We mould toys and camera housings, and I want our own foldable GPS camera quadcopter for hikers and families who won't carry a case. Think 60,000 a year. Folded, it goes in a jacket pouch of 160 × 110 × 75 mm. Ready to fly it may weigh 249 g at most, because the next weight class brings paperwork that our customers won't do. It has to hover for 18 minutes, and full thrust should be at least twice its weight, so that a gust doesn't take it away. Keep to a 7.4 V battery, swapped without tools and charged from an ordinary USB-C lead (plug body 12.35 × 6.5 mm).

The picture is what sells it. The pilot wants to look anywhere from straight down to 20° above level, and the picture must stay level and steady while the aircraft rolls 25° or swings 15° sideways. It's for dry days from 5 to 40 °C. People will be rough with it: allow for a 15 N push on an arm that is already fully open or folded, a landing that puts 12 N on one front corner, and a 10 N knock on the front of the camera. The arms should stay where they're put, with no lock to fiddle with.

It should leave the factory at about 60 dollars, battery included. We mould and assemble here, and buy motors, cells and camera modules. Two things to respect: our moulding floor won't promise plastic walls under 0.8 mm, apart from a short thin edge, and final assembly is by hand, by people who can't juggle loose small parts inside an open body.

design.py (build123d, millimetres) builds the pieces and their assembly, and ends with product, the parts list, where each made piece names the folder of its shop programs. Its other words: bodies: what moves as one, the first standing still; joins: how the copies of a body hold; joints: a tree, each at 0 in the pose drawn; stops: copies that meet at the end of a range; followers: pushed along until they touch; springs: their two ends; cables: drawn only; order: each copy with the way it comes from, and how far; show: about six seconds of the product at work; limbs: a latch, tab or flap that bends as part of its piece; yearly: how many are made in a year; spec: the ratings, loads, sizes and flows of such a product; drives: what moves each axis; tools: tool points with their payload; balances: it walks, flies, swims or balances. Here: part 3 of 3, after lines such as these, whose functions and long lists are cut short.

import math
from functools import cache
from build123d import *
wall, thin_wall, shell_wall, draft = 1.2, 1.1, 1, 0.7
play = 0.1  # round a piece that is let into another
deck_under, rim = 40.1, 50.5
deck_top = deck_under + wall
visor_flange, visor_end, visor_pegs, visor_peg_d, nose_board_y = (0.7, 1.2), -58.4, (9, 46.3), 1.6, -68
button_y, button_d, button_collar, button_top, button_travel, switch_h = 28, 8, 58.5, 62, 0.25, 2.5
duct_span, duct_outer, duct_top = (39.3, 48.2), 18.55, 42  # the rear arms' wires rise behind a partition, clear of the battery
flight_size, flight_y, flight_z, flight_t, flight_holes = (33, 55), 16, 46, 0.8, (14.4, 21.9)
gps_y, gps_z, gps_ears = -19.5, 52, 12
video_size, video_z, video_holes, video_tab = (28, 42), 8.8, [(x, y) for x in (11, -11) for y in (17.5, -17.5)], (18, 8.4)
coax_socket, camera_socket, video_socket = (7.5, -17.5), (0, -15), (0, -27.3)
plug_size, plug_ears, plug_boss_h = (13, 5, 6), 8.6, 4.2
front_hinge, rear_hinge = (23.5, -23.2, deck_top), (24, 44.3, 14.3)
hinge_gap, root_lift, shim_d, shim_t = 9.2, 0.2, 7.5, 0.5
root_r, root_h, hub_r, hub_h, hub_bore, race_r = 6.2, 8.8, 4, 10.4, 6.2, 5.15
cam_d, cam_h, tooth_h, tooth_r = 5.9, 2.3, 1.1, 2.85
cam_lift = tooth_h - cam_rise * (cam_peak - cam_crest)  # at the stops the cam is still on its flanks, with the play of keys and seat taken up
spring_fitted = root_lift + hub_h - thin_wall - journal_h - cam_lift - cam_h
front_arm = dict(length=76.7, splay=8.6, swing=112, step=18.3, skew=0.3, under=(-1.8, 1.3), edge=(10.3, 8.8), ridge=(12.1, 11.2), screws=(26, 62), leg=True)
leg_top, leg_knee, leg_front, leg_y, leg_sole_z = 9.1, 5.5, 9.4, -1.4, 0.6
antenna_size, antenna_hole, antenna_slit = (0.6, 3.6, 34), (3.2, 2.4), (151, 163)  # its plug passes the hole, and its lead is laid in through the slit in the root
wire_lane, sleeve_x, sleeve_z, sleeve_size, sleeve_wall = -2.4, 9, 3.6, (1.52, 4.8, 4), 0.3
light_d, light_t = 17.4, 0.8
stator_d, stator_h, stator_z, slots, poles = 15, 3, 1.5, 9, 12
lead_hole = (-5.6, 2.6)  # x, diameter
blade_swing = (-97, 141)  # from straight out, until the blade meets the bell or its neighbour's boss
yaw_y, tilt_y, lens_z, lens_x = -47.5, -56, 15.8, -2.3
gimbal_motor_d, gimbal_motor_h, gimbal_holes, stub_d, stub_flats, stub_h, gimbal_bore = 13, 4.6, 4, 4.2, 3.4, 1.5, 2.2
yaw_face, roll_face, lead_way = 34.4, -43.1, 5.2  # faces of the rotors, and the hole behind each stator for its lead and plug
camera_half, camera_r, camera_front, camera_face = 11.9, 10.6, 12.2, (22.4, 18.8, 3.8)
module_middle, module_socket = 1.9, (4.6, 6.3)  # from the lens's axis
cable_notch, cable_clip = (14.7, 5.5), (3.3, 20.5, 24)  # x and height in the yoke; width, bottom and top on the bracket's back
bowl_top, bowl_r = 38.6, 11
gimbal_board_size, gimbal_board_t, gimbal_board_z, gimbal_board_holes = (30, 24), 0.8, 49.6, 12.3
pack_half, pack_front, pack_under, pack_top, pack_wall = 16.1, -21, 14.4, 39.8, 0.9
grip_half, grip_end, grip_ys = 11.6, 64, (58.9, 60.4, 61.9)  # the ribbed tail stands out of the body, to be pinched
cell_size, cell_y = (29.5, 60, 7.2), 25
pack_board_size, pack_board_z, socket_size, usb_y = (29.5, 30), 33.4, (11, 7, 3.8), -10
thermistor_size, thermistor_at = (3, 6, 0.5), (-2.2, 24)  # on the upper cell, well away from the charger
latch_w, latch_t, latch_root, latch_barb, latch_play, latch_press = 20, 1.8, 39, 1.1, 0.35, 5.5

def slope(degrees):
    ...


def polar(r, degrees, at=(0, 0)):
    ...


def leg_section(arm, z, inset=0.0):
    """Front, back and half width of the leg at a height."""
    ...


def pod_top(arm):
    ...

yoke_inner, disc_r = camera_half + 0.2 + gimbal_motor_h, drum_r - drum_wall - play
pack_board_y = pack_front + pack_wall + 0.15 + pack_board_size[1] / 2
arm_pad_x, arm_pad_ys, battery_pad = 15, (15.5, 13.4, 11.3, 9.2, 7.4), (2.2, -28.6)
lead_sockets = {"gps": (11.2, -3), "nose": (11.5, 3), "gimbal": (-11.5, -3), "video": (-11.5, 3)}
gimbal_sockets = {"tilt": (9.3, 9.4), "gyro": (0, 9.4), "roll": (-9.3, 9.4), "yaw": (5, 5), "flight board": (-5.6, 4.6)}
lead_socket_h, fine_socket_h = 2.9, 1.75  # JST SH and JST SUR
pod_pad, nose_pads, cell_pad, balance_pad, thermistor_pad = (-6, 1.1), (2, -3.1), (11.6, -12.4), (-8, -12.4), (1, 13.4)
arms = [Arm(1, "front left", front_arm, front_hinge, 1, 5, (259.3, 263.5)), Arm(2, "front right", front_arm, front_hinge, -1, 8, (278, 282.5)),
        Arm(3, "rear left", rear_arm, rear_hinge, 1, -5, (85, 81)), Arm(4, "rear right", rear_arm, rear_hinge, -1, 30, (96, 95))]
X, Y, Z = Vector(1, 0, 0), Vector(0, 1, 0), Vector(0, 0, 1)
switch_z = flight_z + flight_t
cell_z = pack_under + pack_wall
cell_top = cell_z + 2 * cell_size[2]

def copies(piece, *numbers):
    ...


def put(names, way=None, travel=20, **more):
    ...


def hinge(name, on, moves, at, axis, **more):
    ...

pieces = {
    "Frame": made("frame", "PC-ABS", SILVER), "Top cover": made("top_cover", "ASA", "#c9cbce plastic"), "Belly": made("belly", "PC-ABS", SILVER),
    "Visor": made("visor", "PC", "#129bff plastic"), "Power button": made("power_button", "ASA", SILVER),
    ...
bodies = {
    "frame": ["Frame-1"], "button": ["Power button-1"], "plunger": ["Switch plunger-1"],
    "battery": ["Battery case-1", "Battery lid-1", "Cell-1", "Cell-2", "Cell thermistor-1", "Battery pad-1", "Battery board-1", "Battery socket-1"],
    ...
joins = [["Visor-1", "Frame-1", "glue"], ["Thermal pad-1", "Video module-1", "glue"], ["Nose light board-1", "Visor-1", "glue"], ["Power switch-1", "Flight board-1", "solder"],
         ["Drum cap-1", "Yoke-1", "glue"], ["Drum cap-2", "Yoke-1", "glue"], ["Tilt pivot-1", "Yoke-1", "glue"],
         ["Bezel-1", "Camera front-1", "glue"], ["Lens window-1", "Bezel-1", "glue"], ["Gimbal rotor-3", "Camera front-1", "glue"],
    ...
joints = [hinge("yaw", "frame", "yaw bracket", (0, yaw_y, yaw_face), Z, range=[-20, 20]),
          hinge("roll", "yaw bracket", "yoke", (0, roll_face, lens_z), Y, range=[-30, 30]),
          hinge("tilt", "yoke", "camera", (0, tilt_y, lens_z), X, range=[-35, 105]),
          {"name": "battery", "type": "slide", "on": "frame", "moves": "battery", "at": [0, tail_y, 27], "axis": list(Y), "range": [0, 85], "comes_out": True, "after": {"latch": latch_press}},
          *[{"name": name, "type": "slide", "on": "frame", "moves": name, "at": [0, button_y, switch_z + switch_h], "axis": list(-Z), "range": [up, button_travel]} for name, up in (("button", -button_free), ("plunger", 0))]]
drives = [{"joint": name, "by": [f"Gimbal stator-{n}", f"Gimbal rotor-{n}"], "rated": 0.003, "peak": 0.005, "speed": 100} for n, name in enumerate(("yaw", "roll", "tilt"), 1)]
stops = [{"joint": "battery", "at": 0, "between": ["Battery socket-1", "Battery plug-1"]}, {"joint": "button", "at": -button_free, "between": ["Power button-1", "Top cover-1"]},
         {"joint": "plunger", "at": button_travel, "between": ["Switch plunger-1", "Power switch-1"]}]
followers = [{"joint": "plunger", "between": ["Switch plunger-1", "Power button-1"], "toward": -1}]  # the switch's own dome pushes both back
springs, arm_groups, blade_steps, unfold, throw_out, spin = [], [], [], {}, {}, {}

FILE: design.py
for a in arms:
    n, name, (end, side) = a.number, a.name, a.name.capitalize().split()
    swing = a.sizes["swing"]
    arm, strip, pair_n = f"{end} arm {side}-1", f"{end} strip {side}-1", (n - 1) % 2 + 1
    colour, blade = "Green" if a.front else "Blue", "Blade CCW" if a.hand > 0 else "Blade CW"
    motor = [f"Motor stator-{n}", f"Motor winding-{n}", *copies("Motor bearing", 2 * n - 1, 2 * n)]
    feet, ties = copies("Motor screw", 3 * n - 2, 3 * n - 1, 3 * n), copies("Small screw", 2 * n - 1, 2 * n)
    blades, pins = copies(blade, *((1, 2) if a.front else (3, 4))), copies("Blade screw", 2 * n - 1, 2 * n)
    dome, light, leg = f"{colour} dome-{pair_n}", f"{colour} light board-{pair_n}", [f"Antenna-{n}", f"Leg cover-{n}"] * a.front
    bodies[f"{name} arm"] = [arm, strip, dome, light, *leg, *motor, *feet, *ties, f"Hinge spring-{n}", f"Wire sleeve-{n}"]
    bodies[f"{name} cam"], bodies[f"{name} rotor"] = [f"Hinge cam-{n}"], [f"Motor bell-{n}", *pins]
    joins.append([f"Hinge insert-{n}", "Frame-1", "press"])  # knurled and melted in
    joins += [[part, arm, "glue"] for part in (*leg, f"Wire sleeve-{n}")]
    joints += [hinge(f"{name} fold", "frame", f"{name} arm", a.hinge, Z * a.hand, range=[0, swing], holds_by=[f"Hinge cam-{n}", f"Hinge seat-{n}"]),
               {"name": f"{name} detent", "type": "slide", "on": f"{name} arm", "moves": f"{name} cam", "at": list(a.cam.position), "axis": list(Z), "range": [0, tooth_h - cam_lift + play]},
               hinge(f"{name} rotor", f"{name} arm", f"{name} rotor", a.motor.position, Z * a.hand, after={f"{name} fold": swing})]
    stops += [{"joint": f"{name} fold", "at": at, "between": [arm, "Frame-1"]} for at in (0, swing)]
    followers.append({"joint": f"{name} detent", "between": [f"Hinge cam-{n}", f"Hinge seat-{n}"], "toward": -1})
    springs.append({"copy": f"Hinge spring-{n}", "from": [f"{name} cam", list(a.cam.position + Z * cam_h)], "to": [f"{name} arm", list(a.cam.position + Z * (cam_h + spring_fitted))]})
    drives.append({"joint": f"{name} rotor", "by": [motor[0], f"Motor bell-{n}"], "rated": 0.008, "peak": 0.014, "speed": 96000})
    unfold[f"{name} fold"], spin[f"{name} rotor"] = swing, 720
    for k, (copy, at, parked) in enumerate(zip(blades, a.pivots, a.blades), 1):
        outward = at - a.motor.position
        bodies[f"{name} blade {k}"] = [copy]
        throw_out[f"{name} blade {k}"] = round((math.degrees(math.atan2(outward.Y, outward.X)) - parked + 180) % 360 - 180, 1)
    for k, at in enumerate(a.pivots, 1):  # "load": the blades are free, and their own spin holds them out
        mine, other = f"{name} blade {k}", f"{name} blade {3 - k}"
        joints.append(hinge(mine, f"{name} rotor", mine, at, Z, range=sorted(round(throw_out[mine] + a.hand * end, 1) for end in blade_swing), holds_by="load",
                            after={f"{name} fold": swing, other: throw_out[other]}))
    fit_blades = [*[put(copy, Z, 12) for copy in (blades[::-1] if a.side > 0 else blades)], put(pins, Z, 10)]
    outward = (a.place * Pos(1, 0, 0)).position - a.place.position
    pin, seat, cam, spring, shim, clip = (f"Hinge {part}-{n}" for part in ("pin", "seat", "cam", "spring", "shim", "clip"))
    # The stack is threaded on its pin, pressed 1.9 mm and clipped; arm and hinge then go to the frame as one, and the pin is screwed home
    stack = [put(shim, Z, 5), put(pin, Z, 20), put(spring, -Z, 18), put(cam, -Z, 12), put(seat, -Z, 8)] if a.front else [put(spring, -Z, 12), put(cam, -Z, 8), put(seat, -Z, 6), put(pin, -Z, 20), put(shim, Z, 6)]
    arm_groups.append({"group": f"{name} arm", "steps": [
        put(arm), put([*motor, f"Motor bell-{n}"], Z, 12), put(feet, -Z, 14), *[put(part, outward, 8) for part in leg], put(light, -Z, 45), put(dome, -Z, 45),
        put(f"Wire sleeve-{n}", -Z, 12), put(strip, -Z, 45), put(ties, -Z, 10), *stack, put(clip, (a.clip * Pos(-1, 0, 0)).position - a.clip.position, 8), *([] if a.front else fit_blades)]})
    blade_steps += fit_blades if a.front else []

order = [
    put("Frame-1"), put(copies("Hinge insert", 1, 2, 3, 4), -Z, 15), put("Battery plug-1", -Z, 20), put(copies("Body screw", 13, 14), -Z, 20),
    {"group": "visor", "steps": [put("Visor-1"), put("Nose light board-1", Y, 20)]}, put("@visor", path=[[0, 8, 0.2], [0, 0, 20]]),
    *arm_groups, put("@rear left arm", -Z, 45), put("@rear right arm", -Z, 45), put("@front left arm", Z, 65), put("@front right arm", Z, 65),
    {"group": "flight board", "steps": [put("Flight board-1"), put(["Power switch-1", "Switch plunger-1"], Z, 5), put("Thermal tape-1", -Z, 5), put("Driver fins-1", -Z, 8)]},
    put("@flight board", Z, 20), put(copies("Body screw", 7, 8, 9, 10), Z, 20),
    put("GPS module-1", Z, 20), put(copies("Body screw", 11, 12), Z, 20),
    put(copies("Damper", 1, 2, 3, 4), Z, 20), put("Gimbal carrier-1", Z, 20),
    {"group": "camera", "steps": [put("Camera front-1"), put("Lens window-1", -Y, 5), put("Bezel-1", -Y, 5), put("Camera module-1", Y, 15), put(copies("Small screw", 13, 14), Y, 10), put("Camera fins-1", Y, 10),
                                  put(["Tilt bearing outer-1", "Tilt bearing inner-1"], Y, 10), put(["Gimbal stator-3", "Gimbal rotor-3"], Y, 10), put("Camera back-1", Y, 15), put(copies("Small screw", 11, 12), Y, 15)]},
    {"group": "yoke", "steps": [put("Yoke-1"), put(["Gimbal stator-2", "Gimbal rotor-2"], Y, 8), put(copies("Gimbal screw", 3, 4), -Y, 25), put("@camera", -Y, 30),
                                put(copies("Gimbal screw", 9, 10), X, 8), put("Tilt pivot-1", -X, 15), put("Drum cap-1", X, 10), put("Drum cap-2", -X, 10)]},
    {"group": "gimbal", "steps": [put("Yaw bracket-1"), put(["Gimbal stator-1", "Gimbal rotor-1"], Z, 10), put(copies("Gimbal screw", 1, 2), -Z, 30), put("@yoke", -Y, 30), put(copies("Gimbal screw", 7, 8), Y, 8)]},
    put("@gimbal", -Z, 45), put(copies("Gimbal screw", 5, 6), Z, 20), put("Gimbal board-1", Z, 15), put(copies("Small screw", 9, 10), Z, 15),
    {"group": "spreader", "steps": [put("Heat spreader-1"), put("Video fins-1", -Z, 8)]}, {"group": "video", "steps": [put("Video module-1"), put("Thermal pad-1", -Z, 5)]},
    {"group": "belly", "steps": [put("Belly-1"), put("@spreader", Z, 45), put("@video", Z, 45), put(copies("Small screw", 15, 16, 17, 18), Z, 40)]},
    put("@belly", -Z, 45), put(copies("Body screw", 5, 6, 15, 16), -Z, 32),  # the video module's four leads are plugged in while the belly is still lowered
    {"group": "cover", "steps": [put("Top cover-1"), put("Power button-1", -Z, 25)]}, put("@cover", Z, 30),
    put(copies("Body screw", 1, 2), -Z, 45), put(copies("Body screw", 3, 4), -Z, 50), *blade_steps,
    {"group": "battery", "steps": [put("Battery case-1"), put("Cell-1", Z, 30), put("Cell-2", Z, 30), put(["Battery pad-1", "Cell thermistor-1"], Z, 15), put("Battery board-1", Z, 15), put("Battery socket-1", Z, 10), put("Battery lid-1", Z, 15)]},
    put("@battery", Y, 85)]

# ---- Wiring
# Rails:  7.4 V battery: two 1450 mAh cells in series, 17 A, through the pack's 20 A fuse and protection, blade plug and two 0.5 mm2 leads; 4.2 A in hover, 16 A at the peak.
#         7.4 V switched: one 35 A MOSFET on the flight board switches everything, the rotor drivers too; switched off, the aircraft draws no current.
#         7.4 V auxiliary: behind a 2 A fuse; gimbal 0.9 A, video 0.3 A, nose light and compass 0.04 A. The four pod lights, 0.08 A, have a 0.2 A resettable fuse.
#         3.3 V: the flight board's converter, 2 A; controller, gyro, barometer, GPS. Gimbal board and nose board each have a 0.25 A regulator.
# Rotors: one sensorless 8 A driver each on the flight board; the controller writes its 4 A limit and its tuning over I2C, and reads its faults. Three wires through the arm and round its hinge.
#         The board sheds 2.1 W in hover, through its fins into the air that passes from the nose to the tail's vents; the controller allows 4 A for ten seconds and 2.5 A for good.
# Gimbal: one 1.3 A bridge each on the gimbal board, and a plugged 7-wire lead for phases and Hall sensors. All cables are laid in from outside, with a loop at each axis.
# Camera: a plugged bundle of 28 fine coaxial wires to the video module; four of them branch off to the gimbal board, for the gyro. Antennas: a coaxial lead each to the video module.
# GPS: five wires to the flight board. The compass sits on the nose board, 45 mm from the battery's leads, and shares its four wires. Pod lights: two wires each, switched by the flight board.
# Stop: the radio's stop command disables the drivers, and a long press on the power button cuts their supply. There are no brakes and no fan.
RED, DARK, WHITE, YELLOW, GREY = "#c0281e rubber", "black rubber", "white rubber", "#e0c020 rubber", "grey rubber"
least_bend = 3.3  # diameters


def fast(body, *points):
    return [(body, Vector(point)) for point in points]


def rounded(d, corners):
    """Stations [body, point, direction] along a line of corners, each bent to the least radius."""
    ways = [(b[1] - a[1]).normalized() for a, b in zip(corners, corners[1:])]
    stations = [(*corners[0], ways[0])]
    for (body, at), before, after in zip(corners[1:], ways, ways[1:]):
        run = max(least_bend * d * slope(before.get_angle(after) / 2), d / 2)
        stations += [(body, at - before * run, before), (body, at + after * run, after)]
    return [*stations, (*corners[-1], ways[-1])]


def cable(d, finish, stations):
    return {"d": d, "finish": finish, "through": [[body, [round(v, 2) for v in at], [round(v, 3) for v in way]] for body, at, way in stations]}


def wire(d, finish, corners):
    return cable(d, finish, rounded(d, corners))


def slack_loop(d, x, y, r=7, z=22):
    """Stations of one turn in the chest: on these loops the belly can be lowered 45 mm to reach the video module's sockets."""
    way, turns = math.copysign(1, x), [(k, *polar(1, 45 * k)) for k in range(9)]
    return [("frame", Vector(x + way * r * (cos - 1), y + 1.1 * d * k / 8, z - r * sin), Vector(-way * sin, 0, -cos)) for k, cos, sin in turns]


def ribbon(colours, corners, end_pitch=1.0):
    """Wires side by side, from a socket of the flight board."""
    pitches = [1, 1, *[0.65] * (len(corners) - 4), end_pitch, end_pitch][-len(corners):]
    return [wire(0.5, colour, fast("frame", *[Vector(at) + X * pitch * (k - (len(colours) - 1) / 2) for at, pitch in zip(corners, pitches)])) for k, colour in enumerate(colours)]


def arm_wire(a, k, d, finish, height, turn):
    """From the pod along the channel, round the hinge's hub, up through the slot in the root and on to its pad."""
    body, length, low, side = f"{a.name} arm", a.sizes["length"], a.sizes["under"][1], a.side
    lane, race, rise, over_light = wire_lane, (hub_r + race_r) / 2, 3, low + 1.55 + height

    def on_race(angle, z, climb):
        at = a.at(*polar(race, -angle), z)
        return body, at, a.at(*polar(math.cos(math.radians(climb)), -angle - 90, polar(race, -angle)), z + math.sin(math.radians(climb))) - at

    if k < 3:
        start = [(length + lead_hole[0], 0.75 * (1 - k), pod_top(a.sizes) + z) for z in (stator_z - 0.45, -4.7)]
    elif k < 5:
        beside = -a.hand * pod_pad[1] * (7 - 2 * k)  # the arms are handed and the light board is not: red goes to its plus in all four
        start = [(length + pod_pad[0], beside, z) for z in (low + thin_wall + 1 + light_t, low + 4.8)]
    else:
        x = leg_section(a.sizes, 0)[0] + wall + antenna_size[0] + d / 2
        start = [(x, leg_y, -3), (x, leg_y, over_light), (length + 4, leg_y, over_light), (length - 5, lane - 0.3, over_light)]
    channel = [*start, (length - 13, lane, over_light), (sleeve_x + sleeve_size[2], lane, height), (race * math.sqrt(2) + lane, lane, height), (*polar(race, -45), height)]
    sweep = math.degrees(rise / race)
    hub = [on_race(turn - sweep * (1 - math.sin(math.radians(climb))), height + rise * (1 - math.cos(math.radians(climb))), climb) for climb in (0, 45)]
    slot, step = a.at(*polar(race, -turn), height + rise), 0.75 * k
    stations = rounded(d, fast(body, *[a.at(*point) for point in channel]))[:-1] + hub
    if k == 5:
        top, x, y, plug_z = front_hinge[2] + 12, side * coax_socket[0], -25.2 - side, video_z + 1.8
        rest = fast(body, slot, (slot.X, slot.Y, top)) + fast("frame", (side * 15, -25, top), (side * 15, -25, 47.8), (x, -27.6, 46), (x, -27.6, 37), (x, y, 31), (x, y, 26))
        tail = fast("frame", (x, y + 1.1 * d, 17), (x, y + 1.1 * d, plug_z), (x, coax_socket[1] - 1, plug_z))
        return cable(d, finish, stations + rounded(d, rest) + slack_loop(d, x, y) + rounded(d, tail))
    pad = (side * arm_pad_x, flight_y + (-1 if a.front else 1) * arm_pad_ys[k])
    top = (52.6 if a.front else 50.4) + step
    if a.front:
        rest = fast(body, slot, (slot.X, slot.Y, top)) + fast("frame", (side * 16.2, -15, top))
    else:
        x, y = side * (duct_outer - 0.48), duct_span[0] + 0.8 + step
        rest = fast(body, slot, (slot.X, slot.Y, 24.4)) + fast("frame", (x, y, 33.5), (x, y, deck_under - 0.4), (side * 17.2, y, duct_top), (side * 17.2, y, top))
    return cable(d, finish, stations + rounded(d, rest + fast("frame", (*pad, top), (*pad, switch_z))))


# Each arm's wires, from the top of their stack: diameter, colour, height at the root, angle at which it leaves the hub
arm_wires = [(0.7, RED, 5.25, 102), (0.7, WHITE, 4.5, 111), (0.7, DARK, 3.8, 120), (0.5, RED, 3.15, 128), (0.5, DARK, 2.6, 135), (0.8, GREY, 1.95, 143)]
cables = [arm_wire(a, k, *sizes) for a in arms for k, sizes in enumerate(arm_wires[:6 if a.front else 5])]

# The battery's leads, and those of its cells
plug_y, cell_front, lead_y = pack_front - play - plug_size[1] / 2, cell_y - cell_size[1] / 2, pack_board_y + cell_pad[1]
cell_middles = [cell_z + share * cell_size[2] for share in (0.5, 1.5)]
cables += [wire(1.4, colour, fast("frame", (x, plug_y, deck_top + 0.5), (x, plug_y, switch_z + 1), (x, flight_y + battery_pad[1], switch_z + 0.7)))
           for x, colour in ((battery_pad[0], RED), (-battery_pad[0], DARK))]
cables += [wire(d, colour, fast("battery", (x, cell_front, z), (x, lead_y, z), (x, lead_y, pack_board_z)))
           for d, colour, x, z in ((1.2, RED, cell_pad[0], cell_middles[1]), (1.2, DARK, -cell_pad[0], cell_middles[0]), (0.5, WHITE, balance_pad[0], cell_middles[1]))]
cables.append(wire(0.2, "nickel", fast("battery", *[(0, cell_front - out, cell_middles[k]) for out, k in ((0, 0), (2, 0), (2, 1), (0, 1))])))  # the welded tabs between the cells
for way in (1, -1):
    (x, y), z = thermistor_at, cell_top + thermistor_size[2] / 2
    pad = (x + way * thermistor_pad[0], pack_board_y + thermistor_pad[1])
    cables.append(wire(0.4, DARK, fast("battery", (pad[0], y - thermistor_size[1] / 2, z), (*pad, z), (*pad, pack_board_z))))


def from_socket(name, top):
    x, y = lead_sockets[name]
    return [(x, flight_y + y, switch_z + lead_socket_h), (x, flight_y + y, top)]


def gimbal_plug(name):
    x, y = gimbal_sockets[name]
    return x, yaw_y + y


gps_pads, gimbal_board_top, nose_pad_z = (0, gps_y + 10.1), gimbal_board_z + gimbal_board_t, visor_pegs[1] + nose_pads[1]
cables += [
    *ribbon([RED, DARK, WHITE, YELLOW, WHITE], [*from_socket("gps", 55.6), (*gps_pads, 55.6), (*gps_pads, gps_z + 0.8)]),
    *ribbon([RED, DARK, WHITE, YELLOW], [*from_socket("gimbal", 58), (*gimbal_plug("flight board"), 58), (*gimbal_plug("flight board"), gimbal_board_top + lead_socket_h)]),
    # The video module's lead runs back and forth above the flight board: from this fold it can follow the lowered belly
    *ribbon([RED, DARK, WHITE, YELLOW], [*from_socket("video", 52), (-6, 45, 52), (-6, 45, 55.8), (0, 4, 53.5), (0, -7, 49.5), (*video_socket, 49.5), (*video_socket, 20), (*video_socket, video_z + 1 + lead_socket_h)]),
    *ribbon([RED, DARK, WHITE, YELLOW], [*from_socket("nose", 57.6), (12.5, -34, 57.6), (0, -62, 53), (0, -63.5, nose_pad_z), (0, nose_board_y + light_t, nose_pad_z)], nose_pads[0])]

# The gimbal's cables meet in the clip on the bracket's back, and rise freely from there to the deck
clip_y, rise_y, notch_z = yaw_y + bowl_r + 0.5, -34.4, lens_z + cable_notch[1]


def roll_loop(side, x):
    """Stations from the notch in the yoke: down behind its bar, and up again into the clip."""
    outer, bend = side * cable_notch[0], 4
    r, z = abs(outer - x) / 2, notch_z - bend
    return [("yoke", Vector(outer, roll_face, notch_z), Y), ("yoke", Vector(outer, roll_face + bend, z), -Z),
            ("yoke", Vector(outer - side * 0.3 * r, roll_face + bend + 1.2, z - 0.7 * r), Vector(-side, 0.4, -1).normalized()),
            ("yaw bracket", Vector(x + side * 0.3 * r, clip_y, z - 0.7 * r), Vector(-side, 0, 1).normalized()), ("yaw bracket", Vector(x, clip_y, z), Z)]


def from_clip(x, y=rise_y):
    """Corners of the free length that lets the yaw axis turn."""
    return fast("yaw bracket", (x, clip_y, cable_clip[1]), (x, clip_y, cable_clip[2] + 1)) + fast("frame", (x, y, 36))


def to_socket(name, x, y, top):
    return fast("frame", (x, y, top), (*gimbal_plug(name), top), (*gimbal_plug(name), gimbal_board_top + fine_socket_h))


def tilt_coil():
    """Stations from the camera's socket through its right wall, and once round the pivot inside the drum."""
    def station(body, x, turn, axial):
        up, back = polar(1, turn)
        return body, Vector(x, tilt_y + 6 * back, lens_z + 6 * up), Vector(-axial, up * (1 - axial), -back * (1 - axial)).normalized()

    start, end = -13.2, -cable_notch[0]
    return [station("camera", lens_x + module_socket[0] - 2.5, 11, 1), station("camera", -8.6, 12, 1), station("camera", -11.9, 25, 0.5),
            *[station("camera" if turn < 190 else "yoke", start + (end - start) * (turn - 55) / 285, turn, 0.05) for turn in (55, 100, 145, 180, 240, 290, 340)],
            ("yoke", Vector(end, tilt_y + 6, notch_z), Y)]


bundle_x, roll_x, tilt_x, drop = -1, 0.1, 1.05, (6, -29.8)
tilt_lead = fast("yoke", (yoke_inner - 1.1, tilt_y + 6, lens_z + 2.5), (cable_notch[0], tilt_y + 9.3, notch_z), (cable_notch[0], roll_face - 1, notch_z))
roll_lead = fast("yaw bracket", (roll_x, roll_face + gimbal_motor_h, lens_z - 2.1), (roll_x, clip_y + 0.5, lens_z - 2.1), (roll_x, clip_y, cable_clip[1] - 1))
yaw_lead = fast("frame", (0, yaw_y + 2.1, yaw_face + gimbal_motor_h), (0, yaw_y + 2.1, gimbal_board_z - 1.3), (3.5, rise_y + 1.2, gimbal_board_z - 1.3))
over_chest = from_clip(bundle_x, rise_y + 0.4) + fast("frame", (bundle_x, rise_y + 0.4, 46), (*drop, 46), (*drop, 26))
to_video = fast("frame", (drop[0], drop[1] + 1.3, 17), (drop[0], drop[1] + 1.3, video_z + 1.7), (camera_socket[0] + 2, camera_socket[1] - 1.3, video_z + 1.7))
cables += [
    cable(1.2, DARK, tilt_coil() + roll_loop(-1, bundle_x) + rounded(1.2, over_chest) + slack_loop(1.2, *drop) + rounded(1.2, to_video)),
    wire(0.7, DARK, fast("frame", (bundle_x, rise_y + 0.4, 41), (bundle_x - 1, rise_y + 1.2, 47)) + to_socket("gyro", bundle_x - 1, rise_y + 1.2, 55)),
    cable(0.9, DARK, rounded(0.9, tilt_lead) + roll_loop(1, tilt_x) + rounded(0.9, from_clip(tilt_x, rise_y - 0.3) + to_socket("tilt", tilt_x, rise_y - 0.3, 55.6))),
    cable(0.9, DARK, rounded(0.9, roll_lead) + rounded(0.9, from_clip(roll_x, rise_y - 0.4) + to_socket("roll", roll_x, rise_y - 0.4, 56.4))),
    wire(0.9, DARK, yaw_lead + to_socket("yaw", 3.5, rise_y + 1.2, 56.8))]

product = {
    "name": "Folding GPS camera quadcopter", "yearly": 60000, "balances": True,
    "pieces": pieces, "bodies": bodies, "joins": joins, "joints": joints, "stops": stops, "followers": followers, "springs": springs, "drives": drives, "cables": cables, "order": order,
    "limbs": [{"name": "latch", "of": "Battery lid-1", "box": [[-latch_w / 2 - 0.3, latch_root, pack_top - latch_t - 0.1], [latch_w / 2 + 0.3, grip_end, deck_top + 1]],
               "at": [0, latch_root, pack_top - latch_t / 2], "axis": list(-X), "range": [0, latch_press]}],
    "tools": [{"on": "Lens window-1", "at": [lens_x, tilt_y - camera_front, lens_z], "payload_kg": 0}],  # the camera is its only payload
    "show": [{"move": {k: v for k, v in unfold.items() if "front" in k}, "seconds": 1}, {"move": {k: v for k, v in unfold.items() if "rear" in k}, "seconds": 1},
             {"move": throw_out, "seconds": 0.6}, {"move": {"button": button_travel}, "seconds": 0.1}, {"move": {"button": 0}, "light": True, "seconds": 0.1},
             {"move": {**spin, "tilt": 90, "yaw": 18}, "seconds": 1.4, "steady": True},
             {"move": {**{k: 2 * v for k, v in spin.items()}, "tilt": -25, "yaw": -18, "roll": 18}, "seconds": 1.2, "steady": True},
             {"move": {**{k: 3 * v for k, v in spin.items()}, "tilt": 0, "yaw": 0, "roll": -15}, "seconds": 1.2, "steady": True}],
    # Loads: a hand that pushes an arm against its stops (between them only the cam resists), a rotor at full battery voltage, a hard landing on a leg, a knock on the camera.
    "spec": {"grams": 249, "volts": 7.4, "watts": 31, "run_hours": 0.3,
             "loads": [*[{"joint": f"{end} left fold", "newtons": 15} for end in ("front", "rear")],
                       *[{"on": f"Motor stator-{n}", "newtons": 1.9, "way": [0, 0, 1]} for n in (1, 3)],
                       {"on": "Front arm left-1", "newtons": 12, "way": [0, 0, 1], "at": list(arms[0].at(front_arm["length"] + leg_front + 2.5, leg_y, leg_sole_z - deck_top - root_lift))},
                       {"on": "Camera front-1", "newtons": 10, "way": [0, 1, 0]}]},
}
